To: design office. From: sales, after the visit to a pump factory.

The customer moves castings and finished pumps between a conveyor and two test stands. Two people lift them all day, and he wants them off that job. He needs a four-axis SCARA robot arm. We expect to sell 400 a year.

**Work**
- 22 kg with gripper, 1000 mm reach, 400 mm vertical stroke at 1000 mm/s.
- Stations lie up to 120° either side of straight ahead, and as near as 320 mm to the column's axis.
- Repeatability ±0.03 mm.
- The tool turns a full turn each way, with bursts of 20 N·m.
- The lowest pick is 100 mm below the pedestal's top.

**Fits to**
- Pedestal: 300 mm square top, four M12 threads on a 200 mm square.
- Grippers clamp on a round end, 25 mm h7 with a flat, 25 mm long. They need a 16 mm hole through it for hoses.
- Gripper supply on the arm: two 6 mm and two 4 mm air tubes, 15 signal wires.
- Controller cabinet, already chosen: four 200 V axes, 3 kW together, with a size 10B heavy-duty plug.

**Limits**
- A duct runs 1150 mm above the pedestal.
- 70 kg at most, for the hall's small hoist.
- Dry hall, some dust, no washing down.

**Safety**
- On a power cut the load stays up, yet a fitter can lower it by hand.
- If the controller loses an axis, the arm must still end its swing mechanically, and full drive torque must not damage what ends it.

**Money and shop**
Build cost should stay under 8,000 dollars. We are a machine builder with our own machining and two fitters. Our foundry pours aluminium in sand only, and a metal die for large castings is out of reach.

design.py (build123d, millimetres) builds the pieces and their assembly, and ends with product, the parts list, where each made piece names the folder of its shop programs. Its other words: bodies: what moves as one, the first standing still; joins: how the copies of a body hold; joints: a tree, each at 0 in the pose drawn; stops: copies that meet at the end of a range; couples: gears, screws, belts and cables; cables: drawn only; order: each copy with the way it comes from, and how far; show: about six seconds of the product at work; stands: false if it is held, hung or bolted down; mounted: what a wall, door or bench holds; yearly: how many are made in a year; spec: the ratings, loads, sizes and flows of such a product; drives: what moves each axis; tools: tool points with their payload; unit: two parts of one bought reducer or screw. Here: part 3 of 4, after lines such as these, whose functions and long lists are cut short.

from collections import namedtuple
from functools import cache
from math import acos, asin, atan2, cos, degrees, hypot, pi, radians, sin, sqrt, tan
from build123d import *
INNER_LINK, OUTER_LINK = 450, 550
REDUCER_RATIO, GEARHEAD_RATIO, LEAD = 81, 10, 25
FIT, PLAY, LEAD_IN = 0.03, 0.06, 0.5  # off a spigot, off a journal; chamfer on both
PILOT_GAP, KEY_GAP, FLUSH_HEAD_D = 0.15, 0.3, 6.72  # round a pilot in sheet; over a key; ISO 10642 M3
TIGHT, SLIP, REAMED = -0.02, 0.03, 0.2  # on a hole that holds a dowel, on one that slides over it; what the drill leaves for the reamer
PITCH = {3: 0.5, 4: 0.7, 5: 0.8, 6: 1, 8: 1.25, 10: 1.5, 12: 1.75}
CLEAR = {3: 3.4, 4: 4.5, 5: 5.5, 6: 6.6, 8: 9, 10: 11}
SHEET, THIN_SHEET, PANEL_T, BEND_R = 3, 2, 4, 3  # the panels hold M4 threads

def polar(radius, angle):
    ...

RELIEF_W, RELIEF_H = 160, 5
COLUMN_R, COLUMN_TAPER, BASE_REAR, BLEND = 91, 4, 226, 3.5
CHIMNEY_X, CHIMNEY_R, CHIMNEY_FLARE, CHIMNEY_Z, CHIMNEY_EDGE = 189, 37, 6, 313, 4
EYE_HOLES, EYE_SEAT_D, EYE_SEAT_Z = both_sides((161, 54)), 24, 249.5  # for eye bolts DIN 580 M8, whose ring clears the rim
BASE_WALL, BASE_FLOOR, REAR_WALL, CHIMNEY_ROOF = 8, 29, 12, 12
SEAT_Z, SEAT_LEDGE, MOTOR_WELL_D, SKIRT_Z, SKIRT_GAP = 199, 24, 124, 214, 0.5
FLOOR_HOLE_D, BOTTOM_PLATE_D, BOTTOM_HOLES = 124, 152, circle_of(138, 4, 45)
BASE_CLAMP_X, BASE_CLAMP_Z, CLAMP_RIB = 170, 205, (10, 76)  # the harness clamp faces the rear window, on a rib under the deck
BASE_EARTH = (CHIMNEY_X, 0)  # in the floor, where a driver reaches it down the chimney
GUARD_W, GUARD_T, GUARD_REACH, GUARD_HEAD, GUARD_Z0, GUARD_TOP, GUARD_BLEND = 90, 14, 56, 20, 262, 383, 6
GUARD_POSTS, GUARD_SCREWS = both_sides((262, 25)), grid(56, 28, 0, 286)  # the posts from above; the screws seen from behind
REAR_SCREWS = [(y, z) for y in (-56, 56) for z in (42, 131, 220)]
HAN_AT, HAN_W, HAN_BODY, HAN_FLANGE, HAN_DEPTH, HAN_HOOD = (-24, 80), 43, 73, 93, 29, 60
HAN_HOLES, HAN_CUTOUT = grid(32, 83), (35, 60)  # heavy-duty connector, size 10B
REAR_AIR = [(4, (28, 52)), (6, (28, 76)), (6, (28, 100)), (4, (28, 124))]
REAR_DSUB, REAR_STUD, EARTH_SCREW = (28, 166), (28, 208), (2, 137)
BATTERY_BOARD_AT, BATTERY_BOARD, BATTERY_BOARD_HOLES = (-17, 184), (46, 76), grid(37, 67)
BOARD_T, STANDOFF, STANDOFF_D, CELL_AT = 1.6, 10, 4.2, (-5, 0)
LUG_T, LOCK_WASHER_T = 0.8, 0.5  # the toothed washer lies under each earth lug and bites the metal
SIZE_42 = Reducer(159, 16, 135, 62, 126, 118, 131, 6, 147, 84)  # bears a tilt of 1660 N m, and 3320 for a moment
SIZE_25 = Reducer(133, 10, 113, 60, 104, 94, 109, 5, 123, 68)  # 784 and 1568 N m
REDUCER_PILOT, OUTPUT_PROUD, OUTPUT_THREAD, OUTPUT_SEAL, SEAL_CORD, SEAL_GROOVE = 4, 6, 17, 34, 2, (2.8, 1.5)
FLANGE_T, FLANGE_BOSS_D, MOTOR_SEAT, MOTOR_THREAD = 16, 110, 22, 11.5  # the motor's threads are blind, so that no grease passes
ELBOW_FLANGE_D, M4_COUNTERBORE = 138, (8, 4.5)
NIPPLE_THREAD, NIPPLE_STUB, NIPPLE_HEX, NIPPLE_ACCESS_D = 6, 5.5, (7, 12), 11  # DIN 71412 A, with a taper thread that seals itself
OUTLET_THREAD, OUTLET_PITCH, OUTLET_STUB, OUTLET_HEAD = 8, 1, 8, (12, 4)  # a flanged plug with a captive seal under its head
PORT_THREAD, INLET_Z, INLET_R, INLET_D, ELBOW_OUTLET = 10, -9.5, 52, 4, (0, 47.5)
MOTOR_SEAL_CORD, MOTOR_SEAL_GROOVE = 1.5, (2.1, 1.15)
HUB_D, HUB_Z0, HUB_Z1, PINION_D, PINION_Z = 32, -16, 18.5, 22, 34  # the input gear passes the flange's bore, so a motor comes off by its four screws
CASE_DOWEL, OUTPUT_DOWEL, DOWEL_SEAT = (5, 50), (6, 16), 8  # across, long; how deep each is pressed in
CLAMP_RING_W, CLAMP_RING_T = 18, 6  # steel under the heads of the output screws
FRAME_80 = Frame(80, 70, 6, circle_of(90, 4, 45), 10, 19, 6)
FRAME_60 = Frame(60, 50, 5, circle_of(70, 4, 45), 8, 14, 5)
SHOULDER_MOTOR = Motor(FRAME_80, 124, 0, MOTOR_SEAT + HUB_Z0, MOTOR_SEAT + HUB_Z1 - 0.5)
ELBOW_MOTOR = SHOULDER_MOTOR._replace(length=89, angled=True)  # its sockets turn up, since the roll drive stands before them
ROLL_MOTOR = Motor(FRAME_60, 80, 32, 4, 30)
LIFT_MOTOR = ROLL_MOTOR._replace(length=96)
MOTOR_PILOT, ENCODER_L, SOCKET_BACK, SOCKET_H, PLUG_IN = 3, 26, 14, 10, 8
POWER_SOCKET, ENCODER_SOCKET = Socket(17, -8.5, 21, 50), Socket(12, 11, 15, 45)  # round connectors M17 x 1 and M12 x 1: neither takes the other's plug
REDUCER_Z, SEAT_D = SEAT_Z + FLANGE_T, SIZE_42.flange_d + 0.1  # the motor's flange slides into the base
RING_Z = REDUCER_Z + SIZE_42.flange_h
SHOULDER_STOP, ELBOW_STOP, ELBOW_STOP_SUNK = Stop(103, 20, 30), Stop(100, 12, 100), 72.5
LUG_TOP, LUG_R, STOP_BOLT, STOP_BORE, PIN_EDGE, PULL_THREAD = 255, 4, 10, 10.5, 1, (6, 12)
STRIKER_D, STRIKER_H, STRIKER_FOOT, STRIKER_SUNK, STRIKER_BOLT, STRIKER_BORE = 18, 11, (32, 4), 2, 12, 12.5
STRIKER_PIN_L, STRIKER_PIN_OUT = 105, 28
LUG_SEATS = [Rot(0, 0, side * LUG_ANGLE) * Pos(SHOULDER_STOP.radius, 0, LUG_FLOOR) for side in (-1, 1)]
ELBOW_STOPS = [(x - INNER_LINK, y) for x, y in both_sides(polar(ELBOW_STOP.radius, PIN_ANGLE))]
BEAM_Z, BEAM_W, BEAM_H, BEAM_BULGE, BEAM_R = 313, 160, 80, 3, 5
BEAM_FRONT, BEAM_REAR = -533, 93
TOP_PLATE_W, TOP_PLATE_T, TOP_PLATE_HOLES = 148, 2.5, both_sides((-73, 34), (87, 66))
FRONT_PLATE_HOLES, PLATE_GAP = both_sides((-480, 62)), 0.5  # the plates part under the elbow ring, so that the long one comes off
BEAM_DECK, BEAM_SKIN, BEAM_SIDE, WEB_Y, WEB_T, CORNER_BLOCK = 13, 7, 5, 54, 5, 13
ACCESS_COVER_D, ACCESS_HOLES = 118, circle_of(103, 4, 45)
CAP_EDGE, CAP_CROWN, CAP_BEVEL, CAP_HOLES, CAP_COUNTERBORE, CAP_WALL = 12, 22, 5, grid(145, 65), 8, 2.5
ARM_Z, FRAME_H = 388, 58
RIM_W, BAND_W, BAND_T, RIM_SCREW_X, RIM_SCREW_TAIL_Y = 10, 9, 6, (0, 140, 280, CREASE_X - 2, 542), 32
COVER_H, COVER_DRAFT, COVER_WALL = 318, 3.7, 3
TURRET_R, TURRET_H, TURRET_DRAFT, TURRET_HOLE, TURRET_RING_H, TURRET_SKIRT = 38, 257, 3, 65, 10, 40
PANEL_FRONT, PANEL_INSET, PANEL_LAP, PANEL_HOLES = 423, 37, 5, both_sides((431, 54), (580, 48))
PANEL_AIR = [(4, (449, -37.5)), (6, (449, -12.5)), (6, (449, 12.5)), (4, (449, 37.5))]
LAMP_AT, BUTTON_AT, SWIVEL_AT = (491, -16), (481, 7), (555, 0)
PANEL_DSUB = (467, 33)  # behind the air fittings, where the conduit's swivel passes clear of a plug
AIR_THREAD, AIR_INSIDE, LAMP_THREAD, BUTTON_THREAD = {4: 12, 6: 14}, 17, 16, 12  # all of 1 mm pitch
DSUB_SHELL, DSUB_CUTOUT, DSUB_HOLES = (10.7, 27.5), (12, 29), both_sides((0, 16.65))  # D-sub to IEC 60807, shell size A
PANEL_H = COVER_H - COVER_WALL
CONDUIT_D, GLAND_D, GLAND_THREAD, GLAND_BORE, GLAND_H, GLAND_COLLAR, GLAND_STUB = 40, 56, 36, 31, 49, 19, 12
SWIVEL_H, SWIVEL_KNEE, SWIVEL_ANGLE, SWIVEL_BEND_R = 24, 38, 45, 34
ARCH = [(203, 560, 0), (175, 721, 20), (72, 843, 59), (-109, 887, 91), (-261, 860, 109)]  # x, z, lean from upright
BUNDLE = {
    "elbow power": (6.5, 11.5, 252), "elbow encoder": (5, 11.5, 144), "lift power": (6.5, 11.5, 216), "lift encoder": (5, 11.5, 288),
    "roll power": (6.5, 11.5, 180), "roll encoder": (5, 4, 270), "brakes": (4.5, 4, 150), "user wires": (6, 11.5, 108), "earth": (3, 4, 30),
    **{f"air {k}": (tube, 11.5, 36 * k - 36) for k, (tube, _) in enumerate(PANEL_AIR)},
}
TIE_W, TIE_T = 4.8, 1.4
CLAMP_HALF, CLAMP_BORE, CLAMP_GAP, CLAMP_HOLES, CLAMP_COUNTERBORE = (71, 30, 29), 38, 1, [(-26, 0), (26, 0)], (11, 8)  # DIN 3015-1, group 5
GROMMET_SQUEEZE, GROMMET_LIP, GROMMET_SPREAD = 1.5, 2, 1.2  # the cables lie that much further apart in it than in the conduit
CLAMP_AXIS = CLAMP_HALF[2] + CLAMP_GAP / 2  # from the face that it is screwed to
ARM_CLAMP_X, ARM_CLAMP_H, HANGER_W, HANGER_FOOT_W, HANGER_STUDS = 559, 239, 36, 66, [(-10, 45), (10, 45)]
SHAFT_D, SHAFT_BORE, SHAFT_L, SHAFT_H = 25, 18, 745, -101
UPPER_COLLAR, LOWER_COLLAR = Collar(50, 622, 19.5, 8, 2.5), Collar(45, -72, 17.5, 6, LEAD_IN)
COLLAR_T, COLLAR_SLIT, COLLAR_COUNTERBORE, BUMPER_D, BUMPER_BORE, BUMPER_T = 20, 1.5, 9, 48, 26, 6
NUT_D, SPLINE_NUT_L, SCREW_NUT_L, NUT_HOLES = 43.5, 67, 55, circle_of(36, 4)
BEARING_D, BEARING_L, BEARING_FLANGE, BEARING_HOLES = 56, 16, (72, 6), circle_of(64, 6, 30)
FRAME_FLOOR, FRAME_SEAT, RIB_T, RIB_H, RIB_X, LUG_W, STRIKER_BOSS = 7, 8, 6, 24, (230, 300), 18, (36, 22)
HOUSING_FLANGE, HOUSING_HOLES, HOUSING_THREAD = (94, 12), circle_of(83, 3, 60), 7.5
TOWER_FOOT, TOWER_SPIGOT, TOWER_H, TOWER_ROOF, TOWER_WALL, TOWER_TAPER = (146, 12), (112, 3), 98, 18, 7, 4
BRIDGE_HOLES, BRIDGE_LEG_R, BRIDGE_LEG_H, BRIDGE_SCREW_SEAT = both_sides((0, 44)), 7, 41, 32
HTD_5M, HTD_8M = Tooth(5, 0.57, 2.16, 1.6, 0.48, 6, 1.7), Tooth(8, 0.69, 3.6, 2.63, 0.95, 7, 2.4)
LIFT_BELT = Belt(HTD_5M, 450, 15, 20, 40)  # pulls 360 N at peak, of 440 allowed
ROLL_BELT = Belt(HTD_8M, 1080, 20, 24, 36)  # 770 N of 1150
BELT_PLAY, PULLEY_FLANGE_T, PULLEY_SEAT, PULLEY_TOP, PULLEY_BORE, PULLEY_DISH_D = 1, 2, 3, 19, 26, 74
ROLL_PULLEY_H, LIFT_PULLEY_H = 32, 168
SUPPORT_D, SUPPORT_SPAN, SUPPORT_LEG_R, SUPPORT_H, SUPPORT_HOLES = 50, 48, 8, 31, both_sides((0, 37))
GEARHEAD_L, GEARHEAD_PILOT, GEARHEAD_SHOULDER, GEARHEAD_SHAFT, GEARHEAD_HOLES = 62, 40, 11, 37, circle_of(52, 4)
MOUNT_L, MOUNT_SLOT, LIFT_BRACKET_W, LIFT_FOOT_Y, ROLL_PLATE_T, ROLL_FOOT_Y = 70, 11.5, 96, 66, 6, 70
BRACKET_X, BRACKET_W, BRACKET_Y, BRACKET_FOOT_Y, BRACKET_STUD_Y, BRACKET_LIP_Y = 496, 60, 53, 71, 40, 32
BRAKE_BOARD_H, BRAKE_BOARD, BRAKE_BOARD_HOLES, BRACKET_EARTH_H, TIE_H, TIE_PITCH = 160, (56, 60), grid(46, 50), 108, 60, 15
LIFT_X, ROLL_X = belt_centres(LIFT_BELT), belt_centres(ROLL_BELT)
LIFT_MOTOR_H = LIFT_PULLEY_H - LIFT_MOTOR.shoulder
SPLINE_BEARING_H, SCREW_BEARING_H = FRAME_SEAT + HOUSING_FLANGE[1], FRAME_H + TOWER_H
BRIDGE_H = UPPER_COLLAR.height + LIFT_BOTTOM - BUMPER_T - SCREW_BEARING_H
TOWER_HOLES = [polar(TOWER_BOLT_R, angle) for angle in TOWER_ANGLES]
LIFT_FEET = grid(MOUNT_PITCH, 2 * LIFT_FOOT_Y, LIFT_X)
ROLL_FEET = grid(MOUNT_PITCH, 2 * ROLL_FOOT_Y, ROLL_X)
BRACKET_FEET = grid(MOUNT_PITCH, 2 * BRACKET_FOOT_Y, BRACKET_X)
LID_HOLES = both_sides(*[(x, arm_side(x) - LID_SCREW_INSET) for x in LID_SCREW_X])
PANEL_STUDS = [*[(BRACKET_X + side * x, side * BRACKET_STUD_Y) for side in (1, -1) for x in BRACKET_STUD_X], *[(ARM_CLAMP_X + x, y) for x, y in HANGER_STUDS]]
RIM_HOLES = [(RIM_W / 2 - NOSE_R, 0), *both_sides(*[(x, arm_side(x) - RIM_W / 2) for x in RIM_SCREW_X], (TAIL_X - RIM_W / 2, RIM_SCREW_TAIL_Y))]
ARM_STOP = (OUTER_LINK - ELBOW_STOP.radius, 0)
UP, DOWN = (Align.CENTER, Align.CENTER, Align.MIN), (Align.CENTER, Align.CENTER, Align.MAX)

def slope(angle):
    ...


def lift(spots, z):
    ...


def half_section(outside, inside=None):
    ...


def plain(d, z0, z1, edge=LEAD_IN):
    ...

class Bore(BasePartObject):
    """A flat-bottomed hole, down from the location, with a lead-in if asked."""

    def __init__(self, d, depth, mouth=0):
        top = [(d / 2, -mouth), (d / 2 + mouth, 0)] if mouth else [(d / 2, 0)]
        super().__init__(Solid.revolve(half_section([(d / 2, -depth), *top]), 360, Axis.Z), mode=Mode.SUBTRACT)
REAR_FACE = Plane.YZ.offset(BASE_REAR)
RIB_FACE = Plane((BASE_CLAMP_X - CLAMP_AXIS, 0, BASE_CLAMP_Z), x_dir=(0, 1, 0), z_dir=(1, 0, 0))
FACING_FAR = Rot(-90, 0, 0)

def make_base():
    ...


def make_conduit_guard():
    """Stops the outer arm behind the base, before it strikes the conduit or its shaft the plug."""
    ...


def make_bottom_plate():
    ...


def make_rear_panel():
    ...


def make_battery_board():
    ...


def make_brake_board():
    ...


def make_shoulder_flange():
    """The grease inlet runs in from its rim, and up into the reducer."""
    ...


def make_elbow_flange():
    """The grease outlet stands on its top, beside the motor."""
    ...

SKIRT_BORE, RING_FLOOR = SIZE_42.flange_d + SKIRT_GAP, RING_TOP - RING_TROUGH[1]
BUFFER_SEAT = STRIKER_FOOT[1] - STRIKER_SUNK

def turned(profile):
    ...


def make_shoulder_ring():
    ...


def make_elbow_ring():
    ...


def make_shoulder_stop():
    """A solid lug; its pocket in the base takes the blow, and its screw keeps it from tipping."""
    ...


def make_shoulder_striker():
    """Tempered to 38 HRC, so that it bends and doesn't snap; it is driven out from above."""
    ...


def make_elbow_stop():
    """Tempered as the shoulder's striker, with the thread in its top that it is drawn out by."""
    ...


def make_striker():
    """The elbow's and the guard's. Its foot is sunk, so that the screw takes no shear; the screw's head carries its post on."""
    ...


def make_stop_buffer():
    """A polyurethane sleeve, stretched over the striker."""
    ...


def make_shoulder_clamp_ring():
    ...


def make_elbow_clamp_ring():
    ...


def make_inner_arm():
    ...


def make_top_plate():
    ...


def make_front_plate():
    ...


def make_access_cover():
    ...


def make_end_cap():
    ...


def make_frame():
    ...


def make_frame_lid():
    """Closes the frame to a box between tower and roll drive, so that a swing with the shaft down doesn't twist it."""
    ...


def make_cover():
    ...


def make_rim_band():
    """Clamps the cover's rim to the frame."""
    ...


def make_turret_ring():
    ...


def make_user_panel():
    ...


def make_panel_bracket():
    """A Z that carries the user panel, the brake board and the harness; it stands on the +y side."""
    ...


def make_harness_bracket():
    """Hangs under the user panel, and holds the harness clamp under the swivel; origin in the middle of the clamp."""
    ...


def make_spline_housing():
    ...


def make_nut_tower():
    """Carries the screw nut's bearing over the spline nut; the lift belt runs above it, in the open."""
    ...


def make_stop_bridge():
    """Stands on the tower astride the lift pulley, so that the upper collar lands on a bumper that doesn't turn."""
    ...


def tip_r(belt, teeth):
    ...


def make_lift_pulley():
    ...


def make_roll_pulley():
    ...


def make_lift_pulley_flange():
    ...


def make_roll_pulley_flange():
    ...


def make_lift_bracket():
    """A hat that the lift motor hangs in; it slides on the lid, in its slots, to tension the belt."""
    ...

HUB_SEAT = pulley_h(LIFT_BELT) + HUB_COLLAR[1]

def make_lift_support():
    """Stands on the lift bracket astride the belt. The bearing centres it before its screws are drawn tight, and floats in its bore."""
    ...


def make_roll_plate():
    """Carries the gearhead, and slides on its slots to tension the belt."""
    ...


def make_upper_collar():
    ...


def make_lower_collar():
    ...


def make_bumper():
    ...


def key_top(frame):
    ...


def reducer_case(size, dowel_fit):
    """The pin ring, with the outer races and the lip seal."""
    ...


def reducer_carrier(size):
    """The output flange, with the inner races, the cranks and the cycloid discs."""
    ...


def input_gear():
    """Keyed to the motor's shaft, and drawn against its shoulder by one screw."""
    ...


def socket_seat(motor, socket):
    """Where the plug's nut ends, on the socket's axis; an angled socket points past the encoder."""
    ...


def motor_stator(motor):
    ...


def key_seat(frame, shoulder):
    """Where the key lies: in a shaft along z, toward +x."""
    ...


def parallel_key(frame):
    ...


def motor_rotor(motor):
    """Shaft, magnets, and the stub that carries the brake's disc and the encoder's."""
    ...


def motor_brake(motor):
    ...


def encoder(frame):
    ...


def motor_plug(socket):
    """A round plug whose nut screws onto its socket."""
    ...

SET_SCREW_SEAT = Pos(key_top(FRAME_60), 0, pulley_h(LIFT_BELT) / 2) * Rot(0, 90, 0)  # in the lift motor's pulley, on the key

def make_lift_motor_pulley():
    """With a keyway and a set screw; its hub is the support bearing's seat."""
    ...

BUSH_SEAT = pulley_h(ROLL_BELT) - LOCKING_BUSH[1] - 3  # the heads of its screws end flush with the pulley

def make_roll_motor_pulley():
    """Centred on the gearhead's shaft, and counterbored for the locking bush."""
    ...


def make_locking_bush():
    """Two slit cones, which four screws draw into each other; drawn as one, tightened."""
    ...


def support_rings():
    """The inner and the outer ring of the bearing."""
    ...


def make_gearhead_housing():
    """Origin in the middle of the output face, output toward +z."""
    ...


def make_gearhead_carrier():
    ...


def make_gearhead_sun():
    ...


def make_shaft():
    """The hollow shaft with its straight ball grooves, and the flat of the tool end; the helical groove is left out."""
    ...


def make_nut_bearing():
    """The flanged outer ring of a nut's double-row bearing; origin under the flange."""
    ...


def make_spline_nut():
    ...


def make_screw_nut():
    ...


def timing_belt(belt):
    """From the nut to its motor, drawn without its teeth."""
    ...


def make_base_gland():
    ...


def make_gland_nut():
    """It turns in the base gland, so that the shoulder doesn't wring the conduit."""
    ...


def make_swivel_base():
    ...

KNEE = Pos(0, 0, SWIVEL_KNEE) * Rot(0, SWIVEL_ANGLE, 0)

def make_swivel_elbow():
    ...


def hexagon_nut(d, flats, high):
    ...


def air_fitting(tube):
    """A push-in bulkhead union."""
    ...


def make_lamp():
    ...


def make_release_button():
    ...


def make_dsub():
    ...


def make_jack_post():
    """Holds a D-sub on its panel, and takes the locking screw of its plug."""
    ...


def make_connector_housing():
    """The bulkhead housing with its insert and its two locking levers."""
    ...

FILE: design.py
def make_connector_hood():
    """The hood of the cable from the controller; origin on the housing's mouth."""
    with BuildPart() as part:
        for z, length in ((0, HAN_BODY), (16, HAN_BODY), (HAN_HOOD, HAN_BODY - 18)):
            with BuildSketch(Plane.XY.offset(z)):
                RectangleRounded(HAN_W - 0.4, length, 5)
        loft(ruled=True)
        with Locations((0, 0, HAN_HOOD)):
            Cylinder(18, 4, align=UP)
        with Locations((0, 0, HAN_HOOD + 4)):
            Bore(25, 16)
        with Locations((0, -19, 11), (0, 19, 11)):
            Cylinder(2.8, HAN_W + 7, rotation=(0, 90, 0))
    return part.part


def in_grommet(name):
    _, radius, angle = BUNDLE[name]
    return polar(GROMMET_SPREAD * radius, angle)


def make_grommet():
    """A slit rubber insert with a hole for each cable, and a lip on each side of the clamp; origin in its middle."""
    r, lip, half = (CLAMP_BORE + GROMMET_SQUEEZE) / 2, CLAMP_BORE / 2 + GROMMET_LIP + 1, CLAMP_HALF[1] / 2
    with BuildPart() as part:
        revolve(half_section([(lip, -half - GROMMET_LIP), (lip, -half), (r, -half), (r, half), (lip, half), (lip, half + GROMMET_LIP)]), Axis.Z)
        for name, (d, *_) in BUNDLE.items():
            with Locations(in_grommet(name)):
                Cylinder(d / 2, 2 * (half + GROMMET_LIP), mode=Mode.SUBTRACT)
    return part.part


def make_clamp_half():
    """Origin on the harness's axis, which lies along y; its back is toward +z."""
    with BuildPart() as part:
        with Locations((0, 0, CLAMP_GAP / 2)):
            Box(*CLAMP_HALF, align=UP)
        Cylinder(CLAMP_BORE / 2, CLAMP_HALF[1], rotation=(90, 0, 0), mode=Mode.SUBTRACT)
        with Locations(*lift(CLAMP_HOLES, CLAMP_AXIS)):
            Bore(CLEAR[6], CLAMP_AXIS)
            Bore(*CLAMP_COUNTERBORE)
    return part.part


def make_grease_nipple():
    flats, neck = NIPPLE_HEX
    with BuildPart() as part:
        add(hexagon_nut(2, flats, neck))
        revolve(half_section([(NIPPLE_THREAD / 2, -NIPPLE_STUB, LEAD_IN), (NIPPLE_THREAD / 2, neck), (2.2, neck + 2), (3.25, neck + 4), (3.25, neck + 6.5, 1.5)]), Axis.Z)
    return part.part


def make_grease_plug():
    d, high = OUTLET_HEAD
    return screw(OUTLET_THREAD, OUTLET_STUB, ([(OUTLET_THREAD / 2, 0), (d / 2, 0), (d / 2, high, LEAD_IN)], high, 4))


def make_bracket_tie():
    """Through the bracket's two slots and round the lift motor's cables."""
    room = BUNDLE["lift power"][0]
    with BuildPart() as part:
        with BuildSketch():
            with Locations((0, BRACKET_Y + (SHEET - room) / 2)):
                RectangleRounded(TIE_PITCH + TIE_T, SHEET + room + 2 * TIE_T, TIE_T)
                Rectangle(TIE_PITCH - TIE_T, SHEET + room, mode=Mode.SUBTRACT)
        extrude(amount=TIE_W / 2, both=True)
    return part.part


def make_earth_lug():
    with BuildPart() as part:
        with BuildSketch():
            Circle(4)
            with Locations((7, 0)):
                Rectangle(14, 4.6)
            Circle(4.3 / 2, mode=Mode.SUBTRACT)
        extrude(amount=LUG_T)
        with Locations((12, 0, 2.4)):
            Cylinder(2.3, 8, rotation=(0, 90, 0))
    return part.part


# ---------------------------------------------------------------- standard parts
def screw(d, length, head):
    """A screw with a hexagon socket; head is its outline from the shank upward, and the depth and width of the socket."""
    outline, deep, flats = head
    tip = min(0.12 * d, 0.6)
    with BuildPart() as part:
        revolve(half_section([(d / 2, -length, tip), *outline]), Axis.Z)
        with BuildSketch(Plane.XY.offset(outline[-1][1])):
            RegularPolygon(flats / 2, 6, major_radius=False)
        extrude(amount=-deep, mode=Mode.SUBTRACT)
    return part.part


@cache
def cap_screw(d, length):
    across, flats = {3: (5.5, 2.5), 4: (7, 3), 5: (8.5, 4), 6: (10, 5), 8: (13, 6), 10: (16, 8), 12: (18, 10)}[d]
    return screw(d, length, ([(d / 2, 0), (across / 2, 0), (across / 2, d, d / 10)], 0.55 * d, flats))


@cache
def button_screw(d, length):
    r, high, flats = {3: (2.85, 1.65, 2), 4: (3.8, 2.2, 2.5), 5: (4.75, 2.75, 3), 8: (7, 4.4, 5)}[d]
    return screw(d, length, ([(d / 2, 0), (r, 0), (r, 0.15 * high), (0.9 * r, 0.42 * high), (0.7 * r, 0.76 * high), (0.45 * r, high)], 0.6 * high, flats))


def flush_screw(length):
    return screw(3, length, ([(1.5, 1.5 - FLUSH_HEAD_D / 2), (FLUSH_HEAD_D / 2, 0)], 1.3, 2))


def set_screw(d, length):
    return screw(d, length, ([(d / 2, 0)], d / 2, d / 2))


def tube_piece(d, bore, length):
    return turned(([(d / 2, 0), (d / 2, length)], [(bore / 2, 0), (bore / 2, length)]))


def stud(length):
    return turned(([(2, 0), (2, length, 0.48)],))


def dowel(d, length):
    return turned((plain(d, 0, length, d / 10),))


def o_ring(bore, cord=SEAL_CORD):
    with BuildPart() as part:
        Torus((bore + cord) / 2, cord / 2)
    return part.part


# ---------------------------------------------------------------- where things stand
FLIP = Rot(0, 180, 0)
BEAM = Pos(0, 0, BEAM_Z)
ARM = Pos(-INNER_LINK - OUTER_LINK, 0, ARM_Z)
SHOULDER = Pos(0, 0, REDUCER_Z)
ELBOW = ARM * Pos(OUTER_LINK, 0, FRAME_SEAT + SIZE_25.flange_h) * FLIP
JOINTS = [(SHOULDER, SIZE_42), (ELBOW, SIZE_25)]
SHOULDER_FACE, ELBOW_FACE = SHOULDER * Pos(0, 0, -MOTOR_SEAT), ELBOW * Pos(0, 0, -MOTOR_SEAT)
LIFT_FACE = ARM * Pos(LIFT_X, 0, LIFT_MOTOR_H)
GEARHEAD = ARM * Pos(ROLL_X, 0, FRAME_H + ROLL_PLATE_T) * Rot(180, 0, 0)
ROLL_FACE = GEARHEAD * Pos(0, 0, -GEARHEAD_L)
MOTORS = [(SHOULDER_FACE, SHOULDER_MOTOR), (ELBOW_FACE, ELBOW_MOTOR), (LIFT_FACE, LIFT_MOTOR), (ROLL_FACE, ROLL_MOTOR)]
POWER_SEATS, ENCODER_SEATS = [[face * socket_seat(motor, socket) for face, motor in MOTORS] for socket in (POWER_SOCKET, ENCODER_SOCKET)]
MOTOR_PULLEYS = [LIFT_FACE * Pos(0, 0, LIFT_MOTOR.shoulder), GEARHEAD * Pos(0, 0, GEARHEAD_SHOULDER)]
SPLINE_BEARING, SCREW_BEARING = ARM * Pos(0, 0, SPLINE_BEARING_H), ARM * Pos(0, 0, SCREW_BEARING_H)
ROLL_PULLEY, LIFT_PULLEY = ARM * Pos(0, 0, ROLL_PULLEY_H), ARM * Pos(0, 0, LIFT_PULLEY_H)
UPPER_COLLAR_AT, LOWER_COLLAR_AT = ARM * Pos(0, 0, UPPER_COLLAR.height), ARM * Pos(0, 0, LOWER_COLLAR.height + COLLAR_T) * Rot(180, 0, 0)
RIM, PANEL = ARM * Pos(0, 0, FRAME_H), ARM * Pos(0, 0, PANEL_H)
LID, GLAND, SWIVEL, HANGER = RIM * Pos(0, 0, SHEET), Pos(CHIMNEY_X, 0, CHIMNEY_Z), PANEL * Pos(*SWIVEL_AT), ARM * Pos(ARM_CLAMP_X, 0, ARM_CLAMP_H)
GROMMET_SEATS = [Pos(BASE_CLAMP_X, 0, BASE_CLAMP_Z), HANGER * FLIP]
HARNESS_CLAMPS = [RIB_FACE.location * Pos(0, 0, CLAMP_AXIS), HANGER * Plane.XZ.location]  # +z is where their screws come from
SUPPORT, SUPPORT_RINGS = LIFT_FACE * Pos(0, 0, SHEET), MOTOR_PULLEYS[0] * Pos(0, 0, HUB_SEAT)
BRACKETS = [RIM * Pos(BRACKET_X, 0), RIM * Pos(BRACKET_X, 0) * Rot(0, 0, 180)]
BRACKET_INSIDE = BRACKETS[0] * Plane.XZ.offset(-BRACKET_Y).location  # x along the arm, y up, z toward the middle
BRAKE_BOARD_AT = BRACKET_INSIDE * Pos(0, BRAKE_BOARD_H, STANDOFF - SHEET)
REAR_INSIDE = REAR_FACE.location
REAR = REAR_INSIDE * Pos(0, 0, PANEL_T)
BATTERY_BOARD_PLACE = REAR * Pos(*BATTERY_BOARD_AT, -STANDOFF) * FLIP
EARTH_STUDS = [REAR * Pos(*REAR_STUD) * FLIP * Rot(0, 0, -90), BRACKET_INSIDE * Pos(0, BRACKET_EARTH_H, -SHEET)]
EARTH_SEATS = [EARTH_STUDS[0] * Pos(0, 0, PANEL_T), EARTH_STUDS[1] * Pos(0, 0, SHEET), Pos(*BASE_EARTH, BASE_FLOOR) * Rot(0, 0, 180)]
CAPS = [BEAM * Plane.YZ.offset(BEAM_REAR).location, BEAM * Plane.YZ.offset(BEAM_FRONT).location * FLIP]
BEAM_TOP, BEAM_UNDER = BEAM * Pos(0, 0, BEAM_H / 2), BEAM * Pos(0, 0, -BEAM_H / 2) * Rot(180, 0, 0)
FLOOR_UNDER, ACCESS = Pos(0, 0, RELIEF_H) * FLIP, BEAM_UNDER * Pos(-INNER_LINK, 0)
CLAMP_SEATS = [BEAM_UNDER * Pos(0, 0, -BEAM_DECK) * FLIP, BEAM_TOP * Pos(-INNER_LINK, 0, -TOP_PLATE_T - BEAM_DECK) * FLIP]
NIPPLE_SEATS = [SHOULDER * Pos(0, SIZE_42.flange_d / 2, INLET_Z) * FACING_FAR, CLAMP_SEATS[1]]
OUTLET_SEATS = [CLAMP_SEATS[0], ELBOW_FACE * Pos(*ELBOW_OUTLET) * FLIP]

STRIKER_TIP = BEAM * Pos(-SHOULDER_STOP.radius, 0, -BEAM_H / 2 - STRIKER_PIN_OUT)
STRIKER_SEATS = [ARM * Pos(*ARM_STOP) * FLIP, *[Pos(x, y, GUARD_TOP) for x, y in GUARD_POSTS]]  # the elbow's, then the guard's two
DSUB_SEATS = [REAR * Pos(*REAR_DSUB), PANEL * Pos(*PANEL_DSUB)]
AIR_SEATS = [(tube, face * Pos(*spot)) for face, row in ((REAR, REAR_AIR), (PANEL, PANEL_AIR)) for tube, spot in row]


def on(place, spots, z=0, flip=False):
    return [place * Pos(x, y, z) * (FLIP if flip else Pos()) for x, y in spots]


if __name__ == "__main__":
    power_plug, encoder_plug, bearing, end_cap, bracket = motor_plug(POWER_SOCKET), motor_plug(ENCODER_SOCKET), make_nut_bearing(), make_end_cap(), make_panel_bracket()
    large_encoder, small_encoder, large_key, small_key = encoder(FRAME_80), encoder(FRAME_60), parallel_key(FRAME_80), parallel_key(FRAME_60)
    shoulder_stop, elbow_stop, striker, stop_buffer, bumper = make_shoulder_stop(), make_elbow_stop(), make_striker(), make_stop_buffer(), make_bumper()
    grommet, clamp_half, nipple, (inner_ring, outer_ring) = make_grommet(), make_clamp_half(), make_grease_nipple(), support_rings()
    dsub, jack_post, lug, air = make_dsub(), make_jack_post(), make_earth_lug(), {tube: air_fitting(tube) for tube in AIR_THREAD}
    washer, standoff, nut, case_dowel, output_dowel = tube_piece(10, 5.3, 1), tube_piece(STANDOFF_D, 3, STANDOFF), hexagon_nut(4, 7, 3.2), dowel(*CASE_DOWEL), dowel(*OUTPUT_DOWEL)
    output_ring, panel_stud, plate_screw, grease_plug = o_ring(OUTPUT_SEAL), stud(12), flush_screw(8), make_grease_plug()
    slots = [*on(LID, LIFT_FEET, SHEET), *on(RIM, ROLL_FEET, ROLL_PLATE_T)]
    groove = SEAL_GROOVE[1] / 2
    assembly = Compound(children=[
        Pos() * make_base(),  # Base-1
        Pos() * make_conduit_guard(),  # Conduit guard-1
        FLOOR_UNDER * make_bottom_plate(),  # Bottom plate-1
        REAR_INSIDE * make_rear_panel(),  # Rear panel-1
        BATTERY_BOARD_PLACE * make_battery_board(),  # Battery board-1
        REAR * Pos(*HAN_AT) * make_connector_housing(),  # Connector housing-1
        REAR * Pos(*HAN_AT, HAN_DEPTH) * make_connector_hood(),  # Connector hood-1
        GLAND * make_base_gland(),  # Base gland-1
        GLAND * make_gland_nut(),  # Gland nut-1
        SHOULDER * make_shoulder_flange(),  # Shoulder flange-1
        Pos(0, 0, RING_Z) * make_shoulder_ring(),  # Shoulder ring-1
        SHOULDER * reducer_case(SIZE_42, SLIP),  # Shoulder reducer case-1
        SHOULDER * reducer_carrier(SIZE_42),  # Shoulder reducer carrier-1
        SHOULDER * input_gear(),  # Shoulder input gear-1
        SHOULDER_FACE * motor_stator(SHOULDER_MOTOR),  # Shoulder stator-1
        SHOULDER_FACE * motor_rotor(SHOULDER_MOTOR),  # Shoulder rotor-1
        SHOULDER_FACE * Pos(0, 0, -SHOULDER_MOTOR.length) * large_encoder,  # Shoulder encoder-1
        SHOULDER * Pos(0, 0, groove) * o_ring(SIZE_42.seal),  # Shoulder O-ring-1
        *[seat * shoulder_stop for seat in LUG_SEATS],  # Shoulder stop
        BEAM * make_inner_arm(),  # Inner arm-1
        CLAMP_SEATS[0] * make_shoulder_clamp_ring(),  # Shoulder clamp ring-1
        CLAMP_SEATS[1] * make_elbow_clamp_ring(),  # Elbow clamp ring-1
        BEAM_TOP * Pos(0, 0, -TOP_PLATE_T) * make_top_plate(),  # Top plate-1
        BEAM_TOP * Pos(0, 0, -TOP_PLATE_T) * make_front_plate(),  # Front plate-1
        ACCESS * make_access_cover(),  # Access cover-1
        *[seat * end_cap for seat in CAPS],  # End cap
        *[seat * elbow_stop for seat in on(BEAM_TOP, ELBOW_STOPS, -TOP_PLATE_T - ELBOW_STOP_SUNK)],  # Elbow stop
        STRIKER_TIP * make_shoulder_striker(),  # Shoulder striker-1
        *[seat * striker for seat in STRIKER_SEATS],  # Striker
        *[seat * stop_buffer for seat in [STRIKER_TIP, *[s * Pos(0, 0, BUFFER_SEAT) for s in STRIKER_SEATS]]],  # Stop buffer
        ARM * make_frame(),  # Frame-1
        RIM * make_frame_lid(),  # Frame lid-1
        ARM * Pos(OUTER_LINK, 0) * make_elbow_ring(),  # Elbow ring-1
        ELBOW * make_elbow_flange(),  # Elbow flange-1
        ELBOW * reducer_case(SIZE_25, TIGHT),  # Elbow reducer case-1
        ELBOW * reducer_carrier(SIZE_25),  # Elbow reducer carrier-1
        ELBOW * input_gear(),  # Elbow input gear-1
        ELBOW_FACE * motor_stator(ELBOW_MOTOR),  # Elbow stator-1
        ELBOW_FACE * motor_rotor(ELBOW_MOTOR),  # Elbow rotor-1
        ELBOW_FACE * Pos(0, 0, -ELBOW_MOTOR.length) * large_encoder,  # Elbow encoder-1
        ELBOW * Pos(0, 0, groove) * o_ring(SIZE_25.seal),  # Elbow O-ring-1
        *[joint * Pos(0, 0, size.length - groove) * output_ring for joint, size in JOINTS],  # Output O-ring
        *[face * Pos(0, 0, MOTOR_SEAL_GROOVE[1] / 2) * o_ring(FRAME_80.pilot_d, MOTOR_SEAL_CORD) for face, _ in MOTORS[:2]],  # Motor O-ring
        *[face * key_seat(FRAME_80, motor.shoulder) * large_key for face, motor in MOTORS[:2]],  # Large key
        *[seat * case_dowel for seat in (Pos(*SIZE_42.dowel, SEAT_Z - DOWEL_SEAT), ELBOW * Pos(*SIZE_25.dowel, -FLANGE_T))],  # Case dowel
        *[joint * Pos(*size.output_dowel, size.length - DOWEL_SEAT) * output_dowel for joint, size in JOINTS],  # Output dowel
        ARM * Pos(0, 0, FRAME_SEAT) * make_spline_housing(),  # Spline housing-1
        SPLINE_BEARING * bearing,  # Spline nut bearing-1
        SPLINE_BEARING * make_spline_nut(),  # Spline nut-1
        ROLL_PULLEY * make_roll_pulley(),  # Roll pulley-1
        ROLL_PULLEY * Pos(0, 0, PULLEY_TOP) * make_roll_pulley_flange(),  # Roll pulley flange-1
        RIM * make_nut_tower(),  # Nut tower-1
        SCREW_BEARING * bearing,  # Screw nut bearing-1
        SCREW_BEARING * make_screw_nut(),  # Screw nut-1
        LIFT_PULLEY * make_lift_pulley(),  # Lift pulley-1
        LIFT_PULLEY * Pos(0, 0, PULLEY_TOP) * make_lift_pulley_flange(),  # Lift pulley flange-1
        SCREW_BEARING * make_stop_bridge(),  # Stop bridge-1
        ARM * Pos(0, 0, SHAFT_H) * make_shaft(),  # Shaft-1
        UPPER_COLLAR_AT * make_upper_collar(),  # Upper collar-1
        LOWER_COLLAR_AT * make_lower_collar(),  # Lower collar-1
        SCREW_BEARING * Pos(0, 0, BRIDGE_H) * bumper,  # Bumper-1
        ARM * Pos(0, 0, LOWER_COLLAR.height + COLLAR_T) * bumper,  # Bumper-2
        LID * Pos(LIFT_X, 0) * make_lift_bracket(),  # Lift bracket-1
        LIFT_FACE * motor_stator(LIFT_MOTOR),  # Lift stator-1
        LIFT_FACE * motor_rotor(LIFT_MOTOR),  # Lift rotor-1
        LIFT_FACE * Pos(0, 0, -LIFT_MOTOR.length) * motor_brake(LIFT_MOTOR),  # Lift brake-1
        LIFT_FACE * Pos(0, 0, -LIFT_MOTOR.length - LIFT_MOTOR.brake) * small_encoder,  # Lift encoder-1
        MOTOR_PULLEYS[0] * make_lift_motor_pulley(),  # Lift motor pulley-1
        SUPPORT_RINGS * inner_ring,  # Support bearing inner ring-1
        SUPPORT_RINGS * outer_ring,  # Support bearing outer ring-1
        SUPPORT * make_lift_support(),  # Lift support-1
        LIFT_PULLEY * Pos(0, 0, PULLEY_TOP - BELT_PLAY) * timing_belt(LIFT_BELT),  # Lift belt-1
        RIM * Pos(ROLL_X, 0) * make_roll_plate(),  # Roll plate-1
        GEARHEAD * make_gearhead_housing(),  # Gearhead housing-1
        GEARHEAD * make_gearhead_carrier(),  # Gearhead carrier-1
        GEARHEAD * make_gearhead_sun(),  # Gearhead sun-1
        ROLL_FACE * motor_stator(ROLL_MOTOR),  # Roll stator-1
        ROLL_FACE * motor_rotor(ROLL_MOTOR),  # Roll rotor-1
        ROLL_FACE * Pos(0, 0, -ROLL_MOTOR.length) * motor_brake(ROLL_MOTOR),  # Roll brake-1
        ROLL_FACE * Pos(0, 0, -ROLL_MOTOR.length - ROLL_MOTOR.brake) * small_encoder,  # Roll encoder-1
        MOTOR_PULLEYS[1] * make_roll_motor_pulley(),  # Roll motor pulley-1
        MOTOR_PULLEYS[1] * Pos(0, 0, BUSH_SEAT) * make_locking_bush(),  # Locking bush-1
        ROLL_PULLEY * Pos(0, 0, PULLEY_TOP - BELT_PLAY) * timing_belt(ROLL_BELT),  # Roll belt-1
        *[seat * key_seat(FRAME_60, 0) * small_key for seat in (MOTOR_PULLEYS[0], ROLL_FACE * Pos(0, 0, ROLL_MOTOR.shoulder))],  # Small key
        *[seat * power_plug for seat in POWER_SEATS],  # Power plug
        *[seat * encoder_plug for seat in ENCODER_SEATS],  # Encoder plug
        *[seat * bracket for seat in BRACKETS],  # Panel bracket
        HANGER * make_harness_bracket(),  # Harness bracket-1
        BRAKE_BOARD_AT * make_brake_board(),  # Brake board-1
        PANEL * Pos(0, 0, -PANEL_T) * make_user_panel(),  # User panel-1
        PANEL * Pos(*LAMP_AT) * make_lamp(),  # Lamp-1
        PANEL * Pos(*BUTTON_AT) * make_release_button(),  # Release button-1
        *[seat * dsub for seat in DSUB_SEATS],  # User socket
        *[seat * jack_post for socket in DSUB_SEATS for seat in on(socket, DSUB_HOLES, 1)],  # Jack post
        *[seat * air[4] for tube, seat in AIR_SEATS if tube == 4],  # Small air fitting
        *[seat * air[6] for tube, seat in AIR_SEATS if tube == 6],  # Large air fitting
        SWIVEL * make_swivel_base(),  # Swivel base-1
        SWIVEL * make_swivel_elbow(),  # Swivel elbow-1
        SWIVEL * Pos(0, 0, -PANEL_T) * FLIP * hexagon_nut(GLAND_THREAD, 42, 6),  # Swivel lock nut-1
        ARM * make_cover(),  # Cover-1
        RIM * Pos(0, 0, COVER_WALL) * make_rim_band(),  # Rim band-1
        ARM * Pos(0, 0, TURRET_H) * make_turret_ring(),  # Turret ring-1
        *[seat * cap_screw(6, 20) for face, _ in MOTORS[:2] for seat in on(face, FRAME_80.bolts, -FRAME_80.flange, True)],  # Large motor screw
        *[joint * Pos(0, 0, PINION_Z) * cap_screw(6, 25) for joint, _ in JOINTS],  # Shaft screw
        *[seat * cap_screw(4, 20) for joint, size in JOINTS for seat in on(joint, size.flange_screws, M4_COUNTERBORE[1] - FLANGE_T, True)],  # Flange screw
        *[seat * nipple for seat in NIPPLE_SEATS],  # Grease nipple
        *[seat * grease_plug for seat in OUTLET_SEATS],  # Grease plug
        *[seat * cap_screw(6, 70) for seat in on(Pos(), SIZE_42.bolts, RING_Z + RING_FLOOR)],  # Shoulder screw
        *[seat * cap_screw(5, 45) for seat in on(ELBOW, SIZE_25.bolts, -FLANGE_T, True)],  # Elbow screw
        *[seat * cap_screw(10, 30) for ring, (_, size) in zip(CLAMP_SEATS, JOINTS) for seat in on(ring, size.output_bolts, CLAMP_RING_T)],  # Output screw
        *[seat * Pos(0, 0, SHOULDER_STOP.length) * cap_screw(STOP_BOLT, 45) for seat in LUG_SEATS],  # Shoulder stop screw
        *[seat * Pos(0, 0, STRIKER_H) * cap_screw(STRIKER_BOLT, 30) for seat in STRIKER_SEATS],  # Striker screw
        *[seat * cap_screw(8, 30) for seat in on(REAR_INSIDE, GUARD_SCREWS, GUARD_T)],  # Guard screw
        *[seat * button_screw(8, 12) for seat in on(Pos(), EYE_HOLES, EYE_SEAT_Z)],  # Eye plug
        *[seat * button_screw(4, 10) for seat in [*on(FLOOR_UNDER, BOTTOM_HOLES, THIN_SHEET), *on(ACCESS, ACCESS_HOLES, THIN_SHEET), *on(REAR, REAR_SCREWS)]],  # Plate screw
        *[seat * button_screw(4, 8) for seat in on(PANEL, PANEL_HOLES, COVER_WALL)],  # Panel screw
        *[seat * cap_screw(4, 8) for seat in on(REAR * Pos(*HAN_AT), HAN_HOLES, 4)],  # Connector screw
        REAR * Pos(*EARTH_SCREW) * cap_screw(4, 6),  # Earth screw-1
        *[seat * cap_screw(4, 12) for cap in CAPS for seat in on(cap, CAP_HOLES, CAP_WALL)],  # Cap screw
        *[seat * plate_screw for seat in on(BEAM_TOP, TOP_PLATE_HOLES + FRONT_PLATE_HOLES)],  # Top plate screw
        *[seat * cap_screw(5, 20) for seat in on(SPLINE_BEARING, HOUSING_HOLES)],  # Housing screw
        *[seat * cap_screw(4, 12) for ring in (SPLINE_BEARING, SCREW_BEARING) for seat in on(ring, BEARING_HOLES, BEARING_FLANGE[1])],  # Bearing screw
        *[seat * cap_screw(5, 25) for wheel in (ROLL_PULLEY, LIFT_PULLEY) for seat in on(wheel, NUT_HOLES, PULLEY_TOP + PULLEY_FLANGE_T)],  # Pulley screw
        *[seat * cap_screw(6, 25) for seat in on(RIM, TOWER_HOLES, TOWER_FOOT[1])],  # Tower screw
        *[seat * cap_screw(4, 40) for seat in on(SCREW_BEARING, BRIDGE_HOLES, BRIDGE_SCREW_SEAT)],  # Bridge screw
        *[seat * cap_screw(5, 16) for seat in on(LID, LID_HOLES)],  # Lid screw
        *[seat * washer for seat in slots],  # Slot washer
        *[seat * cap_screw(5, 16) for seat in [*[s * Pos(0, 0, 1) for s in slots], *on(RIM, BRACKET_FEET, SHEET)]],  # Mount screw
        *[seat * cap_screw(5, 12) for seat in on(LIFT_FACE, FRAME_60.bolts, -FRAME_60.flange, True)],  # Lift motor screw
        *[seat * button_screw(5, 16) for seat in on(GEARHEAD, GEARHEAD_HOLES, ROLL_PLATE_T)],  # Gearhead screw
        *[seat * cap_screw(5, 16) for seat in on(ROLL_FACE, FRAME_60.bolts, -FRAME_60.flange, True)],  # Roll motor screw
        MOTOR_PULLEYS[0] * SET_SCREW_SEAT * Pos(0, 0, 4) * set_screw(4, 4),  # Pulley set screw-1
        *[seat * cap_screw(5, 35) for seat in on(SUPPORT, SUPPORT_HOLES, SUPPORT_H)],  # Support screw
        *[seat * Pos(-size.screw_y, size.seat, COLLAR_T / 2) * Rot(-90, 0, 0) * cap_screw(5, 16) for seat, size in ((UPPER_COLLAR_AT, UPPER_COLLAR), (LOWER_COLLAR_AT, LOWER_COLLAR))],  # Collar screw
        *[seat * button_screw(3, 16) for seat in on(RIM, RIM_HOLES, COVER_WALL + BAND_T)],  # Rim screw
        *[seat * panel_stud for seat in [*on(PANEL, PANEL_STUDS, 0, True), *EARTH_STUDS]],  # Stud
        *[seat * tube_piece(8, 4.3, LOCK_WASHER_T) for seat in EARTH_SEATS],  # Toothed washer
        *[seat * Pos(0, 0, LOCK_WASHER_T) * lug for seat in EARTH_SEATS],  # Earth lug
        *[seat * nut for seat in [*on(PANEL, PANEL_STUDS, -PANEL_T - SHEET, True), *[s * Pos(0, 0, LOCK_WASHER_T + LUG_T) for s in EARTH_SEATS[:2]]]],  # Nut
        EARTH_SEATS[2] * Pos(0, 0, LOCK_WASHER_T + LUG_T) * cap_screw(4, 10),  # Bonding screw-1
        *[seat * grommet for seat in GROMMET_SEATS],  # Grommet
        *[seat * side * clamp_half for seat in HARNESS_CLAMPS for side in (FLIP, Pos())],  # Harness clamp
        *[seat * cap_screw(6, 60) for clamp in HARNESS_CLAMPS for seat in on(clamp, CLAMP_HOLES, CLAMP_AXIS - CLAMP_COUNTERBORE[1])],  # Clamp screw
        BRACKETS[1] * Pos(0, 0, TIE_H) * make_bracket_tie(),  # Bracket tie-1
        *[seat * standoff for seat in [*on(BATTERY_BOARD_PLACE, BATTERY_BOARD_HOLES, -STANDOFF), *on(BRAKE_BOARD_AT, BRAKE_BOARD_HOLES, -STANDOFF)]],  # Standoff
        *[seat * button_screw(3, 6) for seat in [*on(BATTERY_BOARD_PLACE, BATTERY_BOARD_HOLES, BOARD_T), *on(BRAKE_BOARD_AT, BRAKE_BOARD_HOLES, BOARD_T)]],  # Small screw
    ])


BEND, LOOP_DROP, LOOP_Y = 3.7, 70, 55  # a cable's bend radius in diameters; how far down and aside a loop hangs behind the rear panel


def point(place, x=0, y=0, z=0):
    return (place * Pos(x, y, z)).position


def way(place, x=0, y=0, z=1):
    return point(place, x, y, z) - place.position


def laid(body, corners, radius):
    """A cable's places along straight runs between corners, each rounded to radius."""
    corners = [Vector(c) for c in corners]
    runs = [(b - a).normalized() for a, b in zip(corners, corners[1:])]
    places = [(corners[0], runs[0])]
    for corner, before, after in zip(corners[1:], runs, runs[1:]):
        lead = radius * slope(before.get_angle(after) / 2)
        places += [(corner - before * lead, before), (corner + after * lead, after)]
    return [[body, [round(v, 2) for v in at], [round(v, 3) for v in along]] for at, along in [*places, (corners[-1], runs[-1])]]


def arch(foot, u=0, y=0):
    """Through the conduit from the base gland, where the body foot holds it, to the swivel; u outside and y beside its middle line."""
    nut = SWIVEL * KNEE
    rows = [(foot, CHIMNEY_X, CHIMNEY_Z + GLAND_H + s, 0) for s in (-18, 2)]
    rows += [("gland" if x > COLUMN_R else "inner arm", x, z, lean) for x, z, lean in ARCH]
    rows += [("swivel", point(nut, z=s).X, point(nut, z=s).Z, 180 - SWIVEL_ANGLE) for s in (GLAND_H + 2, GLAND_H - 18)]
    return [[body, [round(x + polar(u, lean)[0], 2), y, round(z + polar(u, lean)[1], 2)], [round(v, 3) for v in (-sin(radians(lean)), 0, cos(radians(lean)))]] for body, x, z, lean in rows]


def in_arm(*corners):
    return [point(ARM, *c) for c in corners]


def harness_run(name, finish, start, turn, *corners, level=None):
    """From the rear panel through the base's clamp, up the chimney, over the arch, round the swivel's knee and down through the arm's clamp;
    under that level to turn, and on by the corners. A line that starts high on the panel hangs in a loop first, so that the panel tilts out."""
    d, *place = BUNDLE[name]
    (u, y), (grip_u, grip_y), grip = [round(v, 1) for v in polar(*place)], in_grommet(name), CLAMP_HALF[1] / 2 + GROMMET_LIP
    x, low, high = BASE_CLAMP_X + grip_u, BASE_CLAMP_Z - grip, BASE_CLAMP_Z + grip
    if start.Z > low - LOOP_DROP:
        back, sag = start.X - BEND * d - 0.5, start.Z - LOOP_DROP
        fan = [(back, start.Y, start.Z), (back, LOOP_Y, sag), (x, grip_y, sag)]
    else:
        fan = [(x, start.Y, start.Z), (x, grip_y, low - 10)]
    rise = [start, *fan, (x, grip_y, high + 10), (CHIMNEY_X + u, y, high + 31), (CHIMNEY_X + u, y, CHIMNEY_Z - GLAND_STUB)]
    knee = SWIVEL * Pos(-u, y, SWIVEL_KNEE + u * slope(SWIVEL_ANGLE / 2))
    bend = laid("swivel", [point(knee * Rot(0, SWIVEL_ANGLE, 0), z=25), knee.position, point(SWIVEL, -u, y, 10)], SWIVEL_BEND_R + u)[1:3]
    x, level = ARM_CLAMP_X - grip_u, level or ARM_CLAMP_H - grip - BEND * d
    down = in_arm((SWIVEL_AT[0] - u, y, PANEL_H), (SWIVEL_AT[0] - u, y, PANEL_H - GLAND_STUB - 6), (x, grip_y, ARM_CLAMP_H + grip + 6), (x, grip_y, level), (*turn[:2], level), *corners)
    return {"d": d, "finish": finish, "through": [*laid("base", rise, BEND * d), *arch("base", u, y), *bend, *laid("outer arm", down, BEND * d)]}


def local(place, x=0, y=0, z=0):
    return tuple(point(place, x, y, z) - ARM.position)


def pin(y, z):
    """A contact of the base connector, from its middle."""
    return point(REAR, HAN_AT[0] + y, HAN_AT[1] + z, -12)


PLUG_LEAD = {POWER_SOCKET: 25, ENCODER_SOCKET: 19}  # room for the cable's bend behind its plug


def plug_end(motor, socket):
    """The corners of a run that ends straight in that plug."""
    face, size = MOTORS[motor]
    return [point(face * socket_seat(size, socket), z=socket.plug_l + out) for out in (PLUG_LEAD[socket], 0)]


def to_plug(motor, socket):
    return [tuple(corner - ARM.position) for corner in plug_end(motor, socket)]


def plug_run(name, finish, start, motor, socket, before):
    """A run that comes to its plug on the level; before is where it turns toward it."""
    corners = to_plug(motor, socket)
    return harness_run(name, finish, start, before, *corners[not MOTORS[motor][1].angled:], level=corners[0][2])


def to_panel(riser, low, high, spot, depth):
    """Up at riser to the height low, across to the height high, and up into what stands at spot."""
    return [riser, (*riser, low), (*spot, high), (*spot, PANEL_H - depth)]


# Sockets of the two boards, from each board's middle: x, y, and the height of the plug's back.
BRAKE_SOCKETS = {"controller": (0, 21), "lamp": (17, 9), "button": (17, -9), "lift": (-17, 9), "roll": (-17, -9)}
BATTERY_SOCKET, PLUG_BACK = (13, -20), BOARD_T + 7


def to_board(name, out=22, pole=0):
    x, y = BRAKE_SOCKETS[name]
    return [local(BRAKE_BOARD_AT, x + pole, y, z) for z in (PLUG_BACK + out, PLUG_BACK)]


def lead(d, body, corners):
    return {"d": d, "finish": "grey plastic", "through": laid(body, corners, BEND * d)}


def under(spot, pole):
    return [(spot[0] + pole, spot[1], PANEL_H - AIR_INSIDE - drop) for drop in (0, 16)]


POWER, SIGNAL, AIR_TUBE, EARTH = "orange plastic", "black plastic", "blue plastic", "green plastic"
PANEL_LUG, ARM_LUG, BASE_LUG = [seat * Pos(16, 0, LOCK_WASHER_T + 2.4) for seat in EARTH_SEATS]
air_ends = [point(REAR, *spot, -AIR_INSIDE) for _, spot in REAR_AIR]
TIED = [(BRACKET_X + side * 3.3, 3.3 - BRACKET_Y) for side in (1, -1)]  # the lift motor's cables in the bracket's tie
SERVICE_LOOPS = [  # slack in the shoulder motor's cables, so that the rear panel comes out far enough to change the cell
    [pin(-10, 0) - Vector(50, 0, 0), (168, -60, 150), (117, -60, 150)],
    [pin(10, -22) - Vector(32, 0, 0), (186, 56, 38), (106, 56, 38)],
]

# Rails, all from the controller by the base connector:
#   servo outputs, 3 x 200 V: shoulder 5.1 A (15 A peak), elbow and lift 4.5 A (14 A), roll 2.6 A (8 A); each on its own 4 x 1 mm2 cable with earth, to a 20 A plug
#   5 V, 4 x 0.15 A, with the serial line of each absolute encoder on its own screened cable
#   3.6 V, 4 x 30 uA, from the battery board to the encoders' battery cores at the base connector
#   24 V, 1 A, with the two brake outputs and the lamp's output, to the brake board; from there to the lift brake (0.3 A), the roll brake (0.3 A), the lamp and the release button
#   earth: from the base connector to a stud on the rear panel, to a screw in the base and to a stud in the outer arm
# The drives, their fuses and overload trips, and the stop circuit are in the controller: its stop button brakes all axes by their motors, then drops
# the servo outputs and both brake outputs. Without power the drives short the windings.
# In a power cut the hand battery takes the controller's place at the base connector: it feeds the brake board's 24 V, and bridges the windings of lift and roll.
cables = [
    {"d": CONDUIT_D, "finish": "black rubber", "through": arch("gland")},
    lead(6.5, "base", [pin(-10, 0), *SERVICE_LOOPS[0], *plug_end(0, POWER_SOCKET)]) | {"finish": POWER},  # shoulder power
    lead(5, "base", [pin(10, -22), *SERVICE_LOOPS[1], *plug_end(0, ENCODER_SOCKET)]) | {"finish": SIGNAL},  # shoulder encoder
    plug_run("elbow power", POWER, pin(-10, -22), 1, POWER_SOCKET, (535, -29)),
    plug_run("elbow encoder", SIGNAL, pin(10, -8), 1, ENCODER_SOCKET, (535, 27)),
    harness_run("lift power", POWER, pin(-10, 22), TIED[0], (*TIED[0], 78), (340, TIED[0][1], 78), (300, POWER_SOCKET.y, 78), *to_plug(2, POWER_SOCKET), level=176),
    harness_run("lift encoder", SIGNAL, pin(10, 8), TIED[1], (*TIED[1], 88), (340, TIED[1][1], 88), (290, ENCODER_SOCKET.y, 88), *to_plug(2, ENCODER_SOCKET), level=184),
    plug_run("roll power", POWER, pin(0, 11), 3, POWER_SOCKET, (527, -POWER_SOCKET.y)),
    plug_run("roll encoder", SIGNAL, pin(10, 22), 3, ENCODER_SOCKET, (516, -ENCODER_SOCKET.y)),
    harness_run("brakes", "grey plastic", pin(0, -11), to_board("controller", 37)[0], *to_board("controller", 37)),
    harness_run("user wires", "grey plastic", point(DSUB_SEATS[0], z=-10), *to_panel((507, 22), 250, 291, PANEL_DSUB, 10)),
    *[harness_run(f"air {k}", AIR_TUBE, air_ends[k], *to_panel((497, 7 * k - 42), 273, 273, spot, AIR_INSIDE)) for k, (_, spot) in enumerate(PANEL_AIR)],
    harness_run("earth", EARTH, pin(0, 24), local(ARM_LUG, 36, 0, 6), local(ARM_LUG, 14), local(ARM_LUG)),
    lead(3, "base", [pin(5, 24), pin(5, 24) - Vector(40, 0, 0), point(PANEL_LUG, 12, 0, 46), point(PANEL_LUG, 12), point(PANEL_LUG)]) | {"finish": EARTH},  # earth to the rear panel
    lead(3, "base", [pin(0, -24), pin(0, -24) - Vector(20, 0, 0), point(BASE_LUG, 0, 50, 6), point(BASE_LUG, 60, 50, 6), point(BASE_LUG, 60), point(BASE_LUG)]) | {"finish": EARTH},  # earth to the base
    lead(3, "base", [point(BATTERY_BOARD_PLACE, *BATTERY_SOCKET, z) for z in (PLUG_BACK, PLUG_BACK + 22)] + [pin(-5, 24) - Vector(26, 0, 0), pin(-5, 24)]),  # battery
    *[lead(1.6, "outer arm", in_arm(*under(spot, pole), *to_board(name, 26, pole))) | {"finish": finish}
      for name, spot in (("lamp", LAMP_AT), ("button", BUTTON_AT)) for pole, finish in ((-1.25, "red plastic"), (1.25, SIGNAL))],
    lead(3, "outer arm", in_arm(*to_board("lift", 18)[::-1], (465, 40, 165), (350, 40, 70), *[local(LIFT_FACE, x, 0, -LIFT_MOTOR.length - 3) for x in (140, FRAME_60.side / 2)])),
    lead(3, "outer arm", in_arm(*to_board("roll", 36)[::-1], local(ROLL_FACE, FRAME_60.side / 2, 0, -ROLL_MOTOR.length - ROLL_MOTOR.brake / 2))),
]


# ---------------------------------------------------------------- product
def copies(name, first, last=None):
    """Copies first to last of a piece; with one number, that many from the first on."""
    return [f"{name}-{k}" for k in (range(first, last + 1) if last else range(1, first + 1))]


def one(*names):
    return [name if name[-1].isdigit() else name + "-1" for name in names]


def made(name, material, finish):
    return {name: {"folder": name.lower().replace(" ", "_"), "material": material, "finish": finish}}


def thread(d, pitch, start, end, male=False):
    return {"male": male, "d": d, "pitch": pitch, "from": list(start), "to": list(end)}


def taps(d, spots, z0, z1):
    return [thread(d, PITCH[d], (x, y, z0), (x, y, z1)) for x, y in spots]


def unit(bought, finish, grams, material="steel C45", threads=()):
    return {"bought": bought, "finish": finish, "material": material, "grams": grams, **({"threads": list(threads)} if threads else {})}


def servo(axis, motor, watts, grams):
    name = f"AC servo motor {watts} W 200 V, {motor.frame.side} mm flange, with {'angled sockets, ' * motor.angled}{'shaft seal and ' * (motor.frame is FRAME_80)}absolute encoder{' and 24 V holding brake' * bool(motor.brake)} ({axis.lower()})"
    end = taps(6, [(0, 0)], motor.shaft, motor.shaft - 15) if motor.frame is FRAME_80 else ()
    sockets = [thread(socket.thread, 1, point(seat, z=PLUG_IN), point(seat), True) for socket in (POWER_SOCKET, ENCODER_SOCKET) for seat in [socket_seat(motor, socket)]]
    parts = {"stator": unit(name, "black paint", grams[0], threads=sockets), "rotor": unit(name, "steel", grams[1], threads=end), "encoder": unit(name, "black plastic", grams[2], "PBT-GF30")}
    if motor.brake:
        parts["brake"] = unit(name, "dark grey paint", grams[3])
    return {f"{axis} {part}": entry for part, entry in parts.items()}


def cycloidal(axis, size, number, grams):
    name = f"cycloidal reducer size {number}, 1:{REDUCER_RATIO}, with main bearings and input gear"
    return {
        f"{axis} reducer case": unit(name, "steel", grams[0], threads=taps(4, size.flange_screws, 0, size.flange_h)),
        f"{axis} reducer carrier": unit(name, "steel", grams[1], threads=taps(10, size.output_bolts, size.length, size.length - OUTPUT_THREAD)),
        f"{axis} input gear": unit(name, "steel", grams[2]),
    }


def belt_drive(axis, belt, rating, grams, hub, material, threads=()):
    form = f"{belt.tooth.pitch}M-{belt.width}"
    return {
        f"{axis} belt": unit(f"high-torque timing belt HTD {belt.length}-{form}, glass cord, {rating} N", "black rubber", grams[0], "rubber CR"),
        f"{axis} motor pulley": unit(f"flanged timing pulley HTD {belt.motor_teeth}-{form}, {hub}", "aluminium" if material == BAR else "steel", grams[1], material, threads),
    }


def plug(name, socket, grams):
    return unit(name, "nickel", grams, "brass C360", [thread(socket.thread, 1, (0, 0, 0), (0, 0, PLUG_IN))])


def stub(d, pitch, length):
    return [thread(d, pitch, (0, 0, 0), (0, 0, -length), True)]


# The castings are A356-T6: the foundry heat treats them before they are machined
CAST, BAR, PLATE, STEEL_SHEET, MILD_STEEL, TURNING_STEEL = "aluminium A356", "aluminium 6061-T6", "aluminium 5052-H32", "steel DC01", "mild steel S235", "free-cutting steel 11SMnPb30"
TOUGH_STEEL = "alloy steel 42CrMo4"
SILVER, WHITE, BLUE = "#c4c6c8 paint", "#f2f2f2 paint", "#1267cc"
BALL_SCREW = "ball screw spline 25 x 25 x 745 with its rotary screw nut"
BALL_SPLINE = "rotary ball spline nut 25 in its flanged bearing"
PLANETARY = f"planetary gearbox 60 mm, 1:{GEARHEAD_RATIO}, 40 N m, backlash under 1 arc minute, with a plain shaft and output bearings for 1500 N"
SET_THREAD = thread(4, PITCH[4], point(SET_SCREW_SEAT, z=tip_r(LIFT_BELT, LIFT_BELT.motor_teeth) - HTD_5M.depth - key_top(FRAME_60)), point(SET_SCREW_SEAT, z=KEY_GAP))
GLAND_UNIT = "swivelling straight conduit fitting M36x1.5"
SWIVEL_UNIT = "swivelling 45 degree conduit fitting M36x1.5"
HAN = "modular heavy-duty connector size 10B, 16 contacts for 400 V 16 A and 25 for signals"
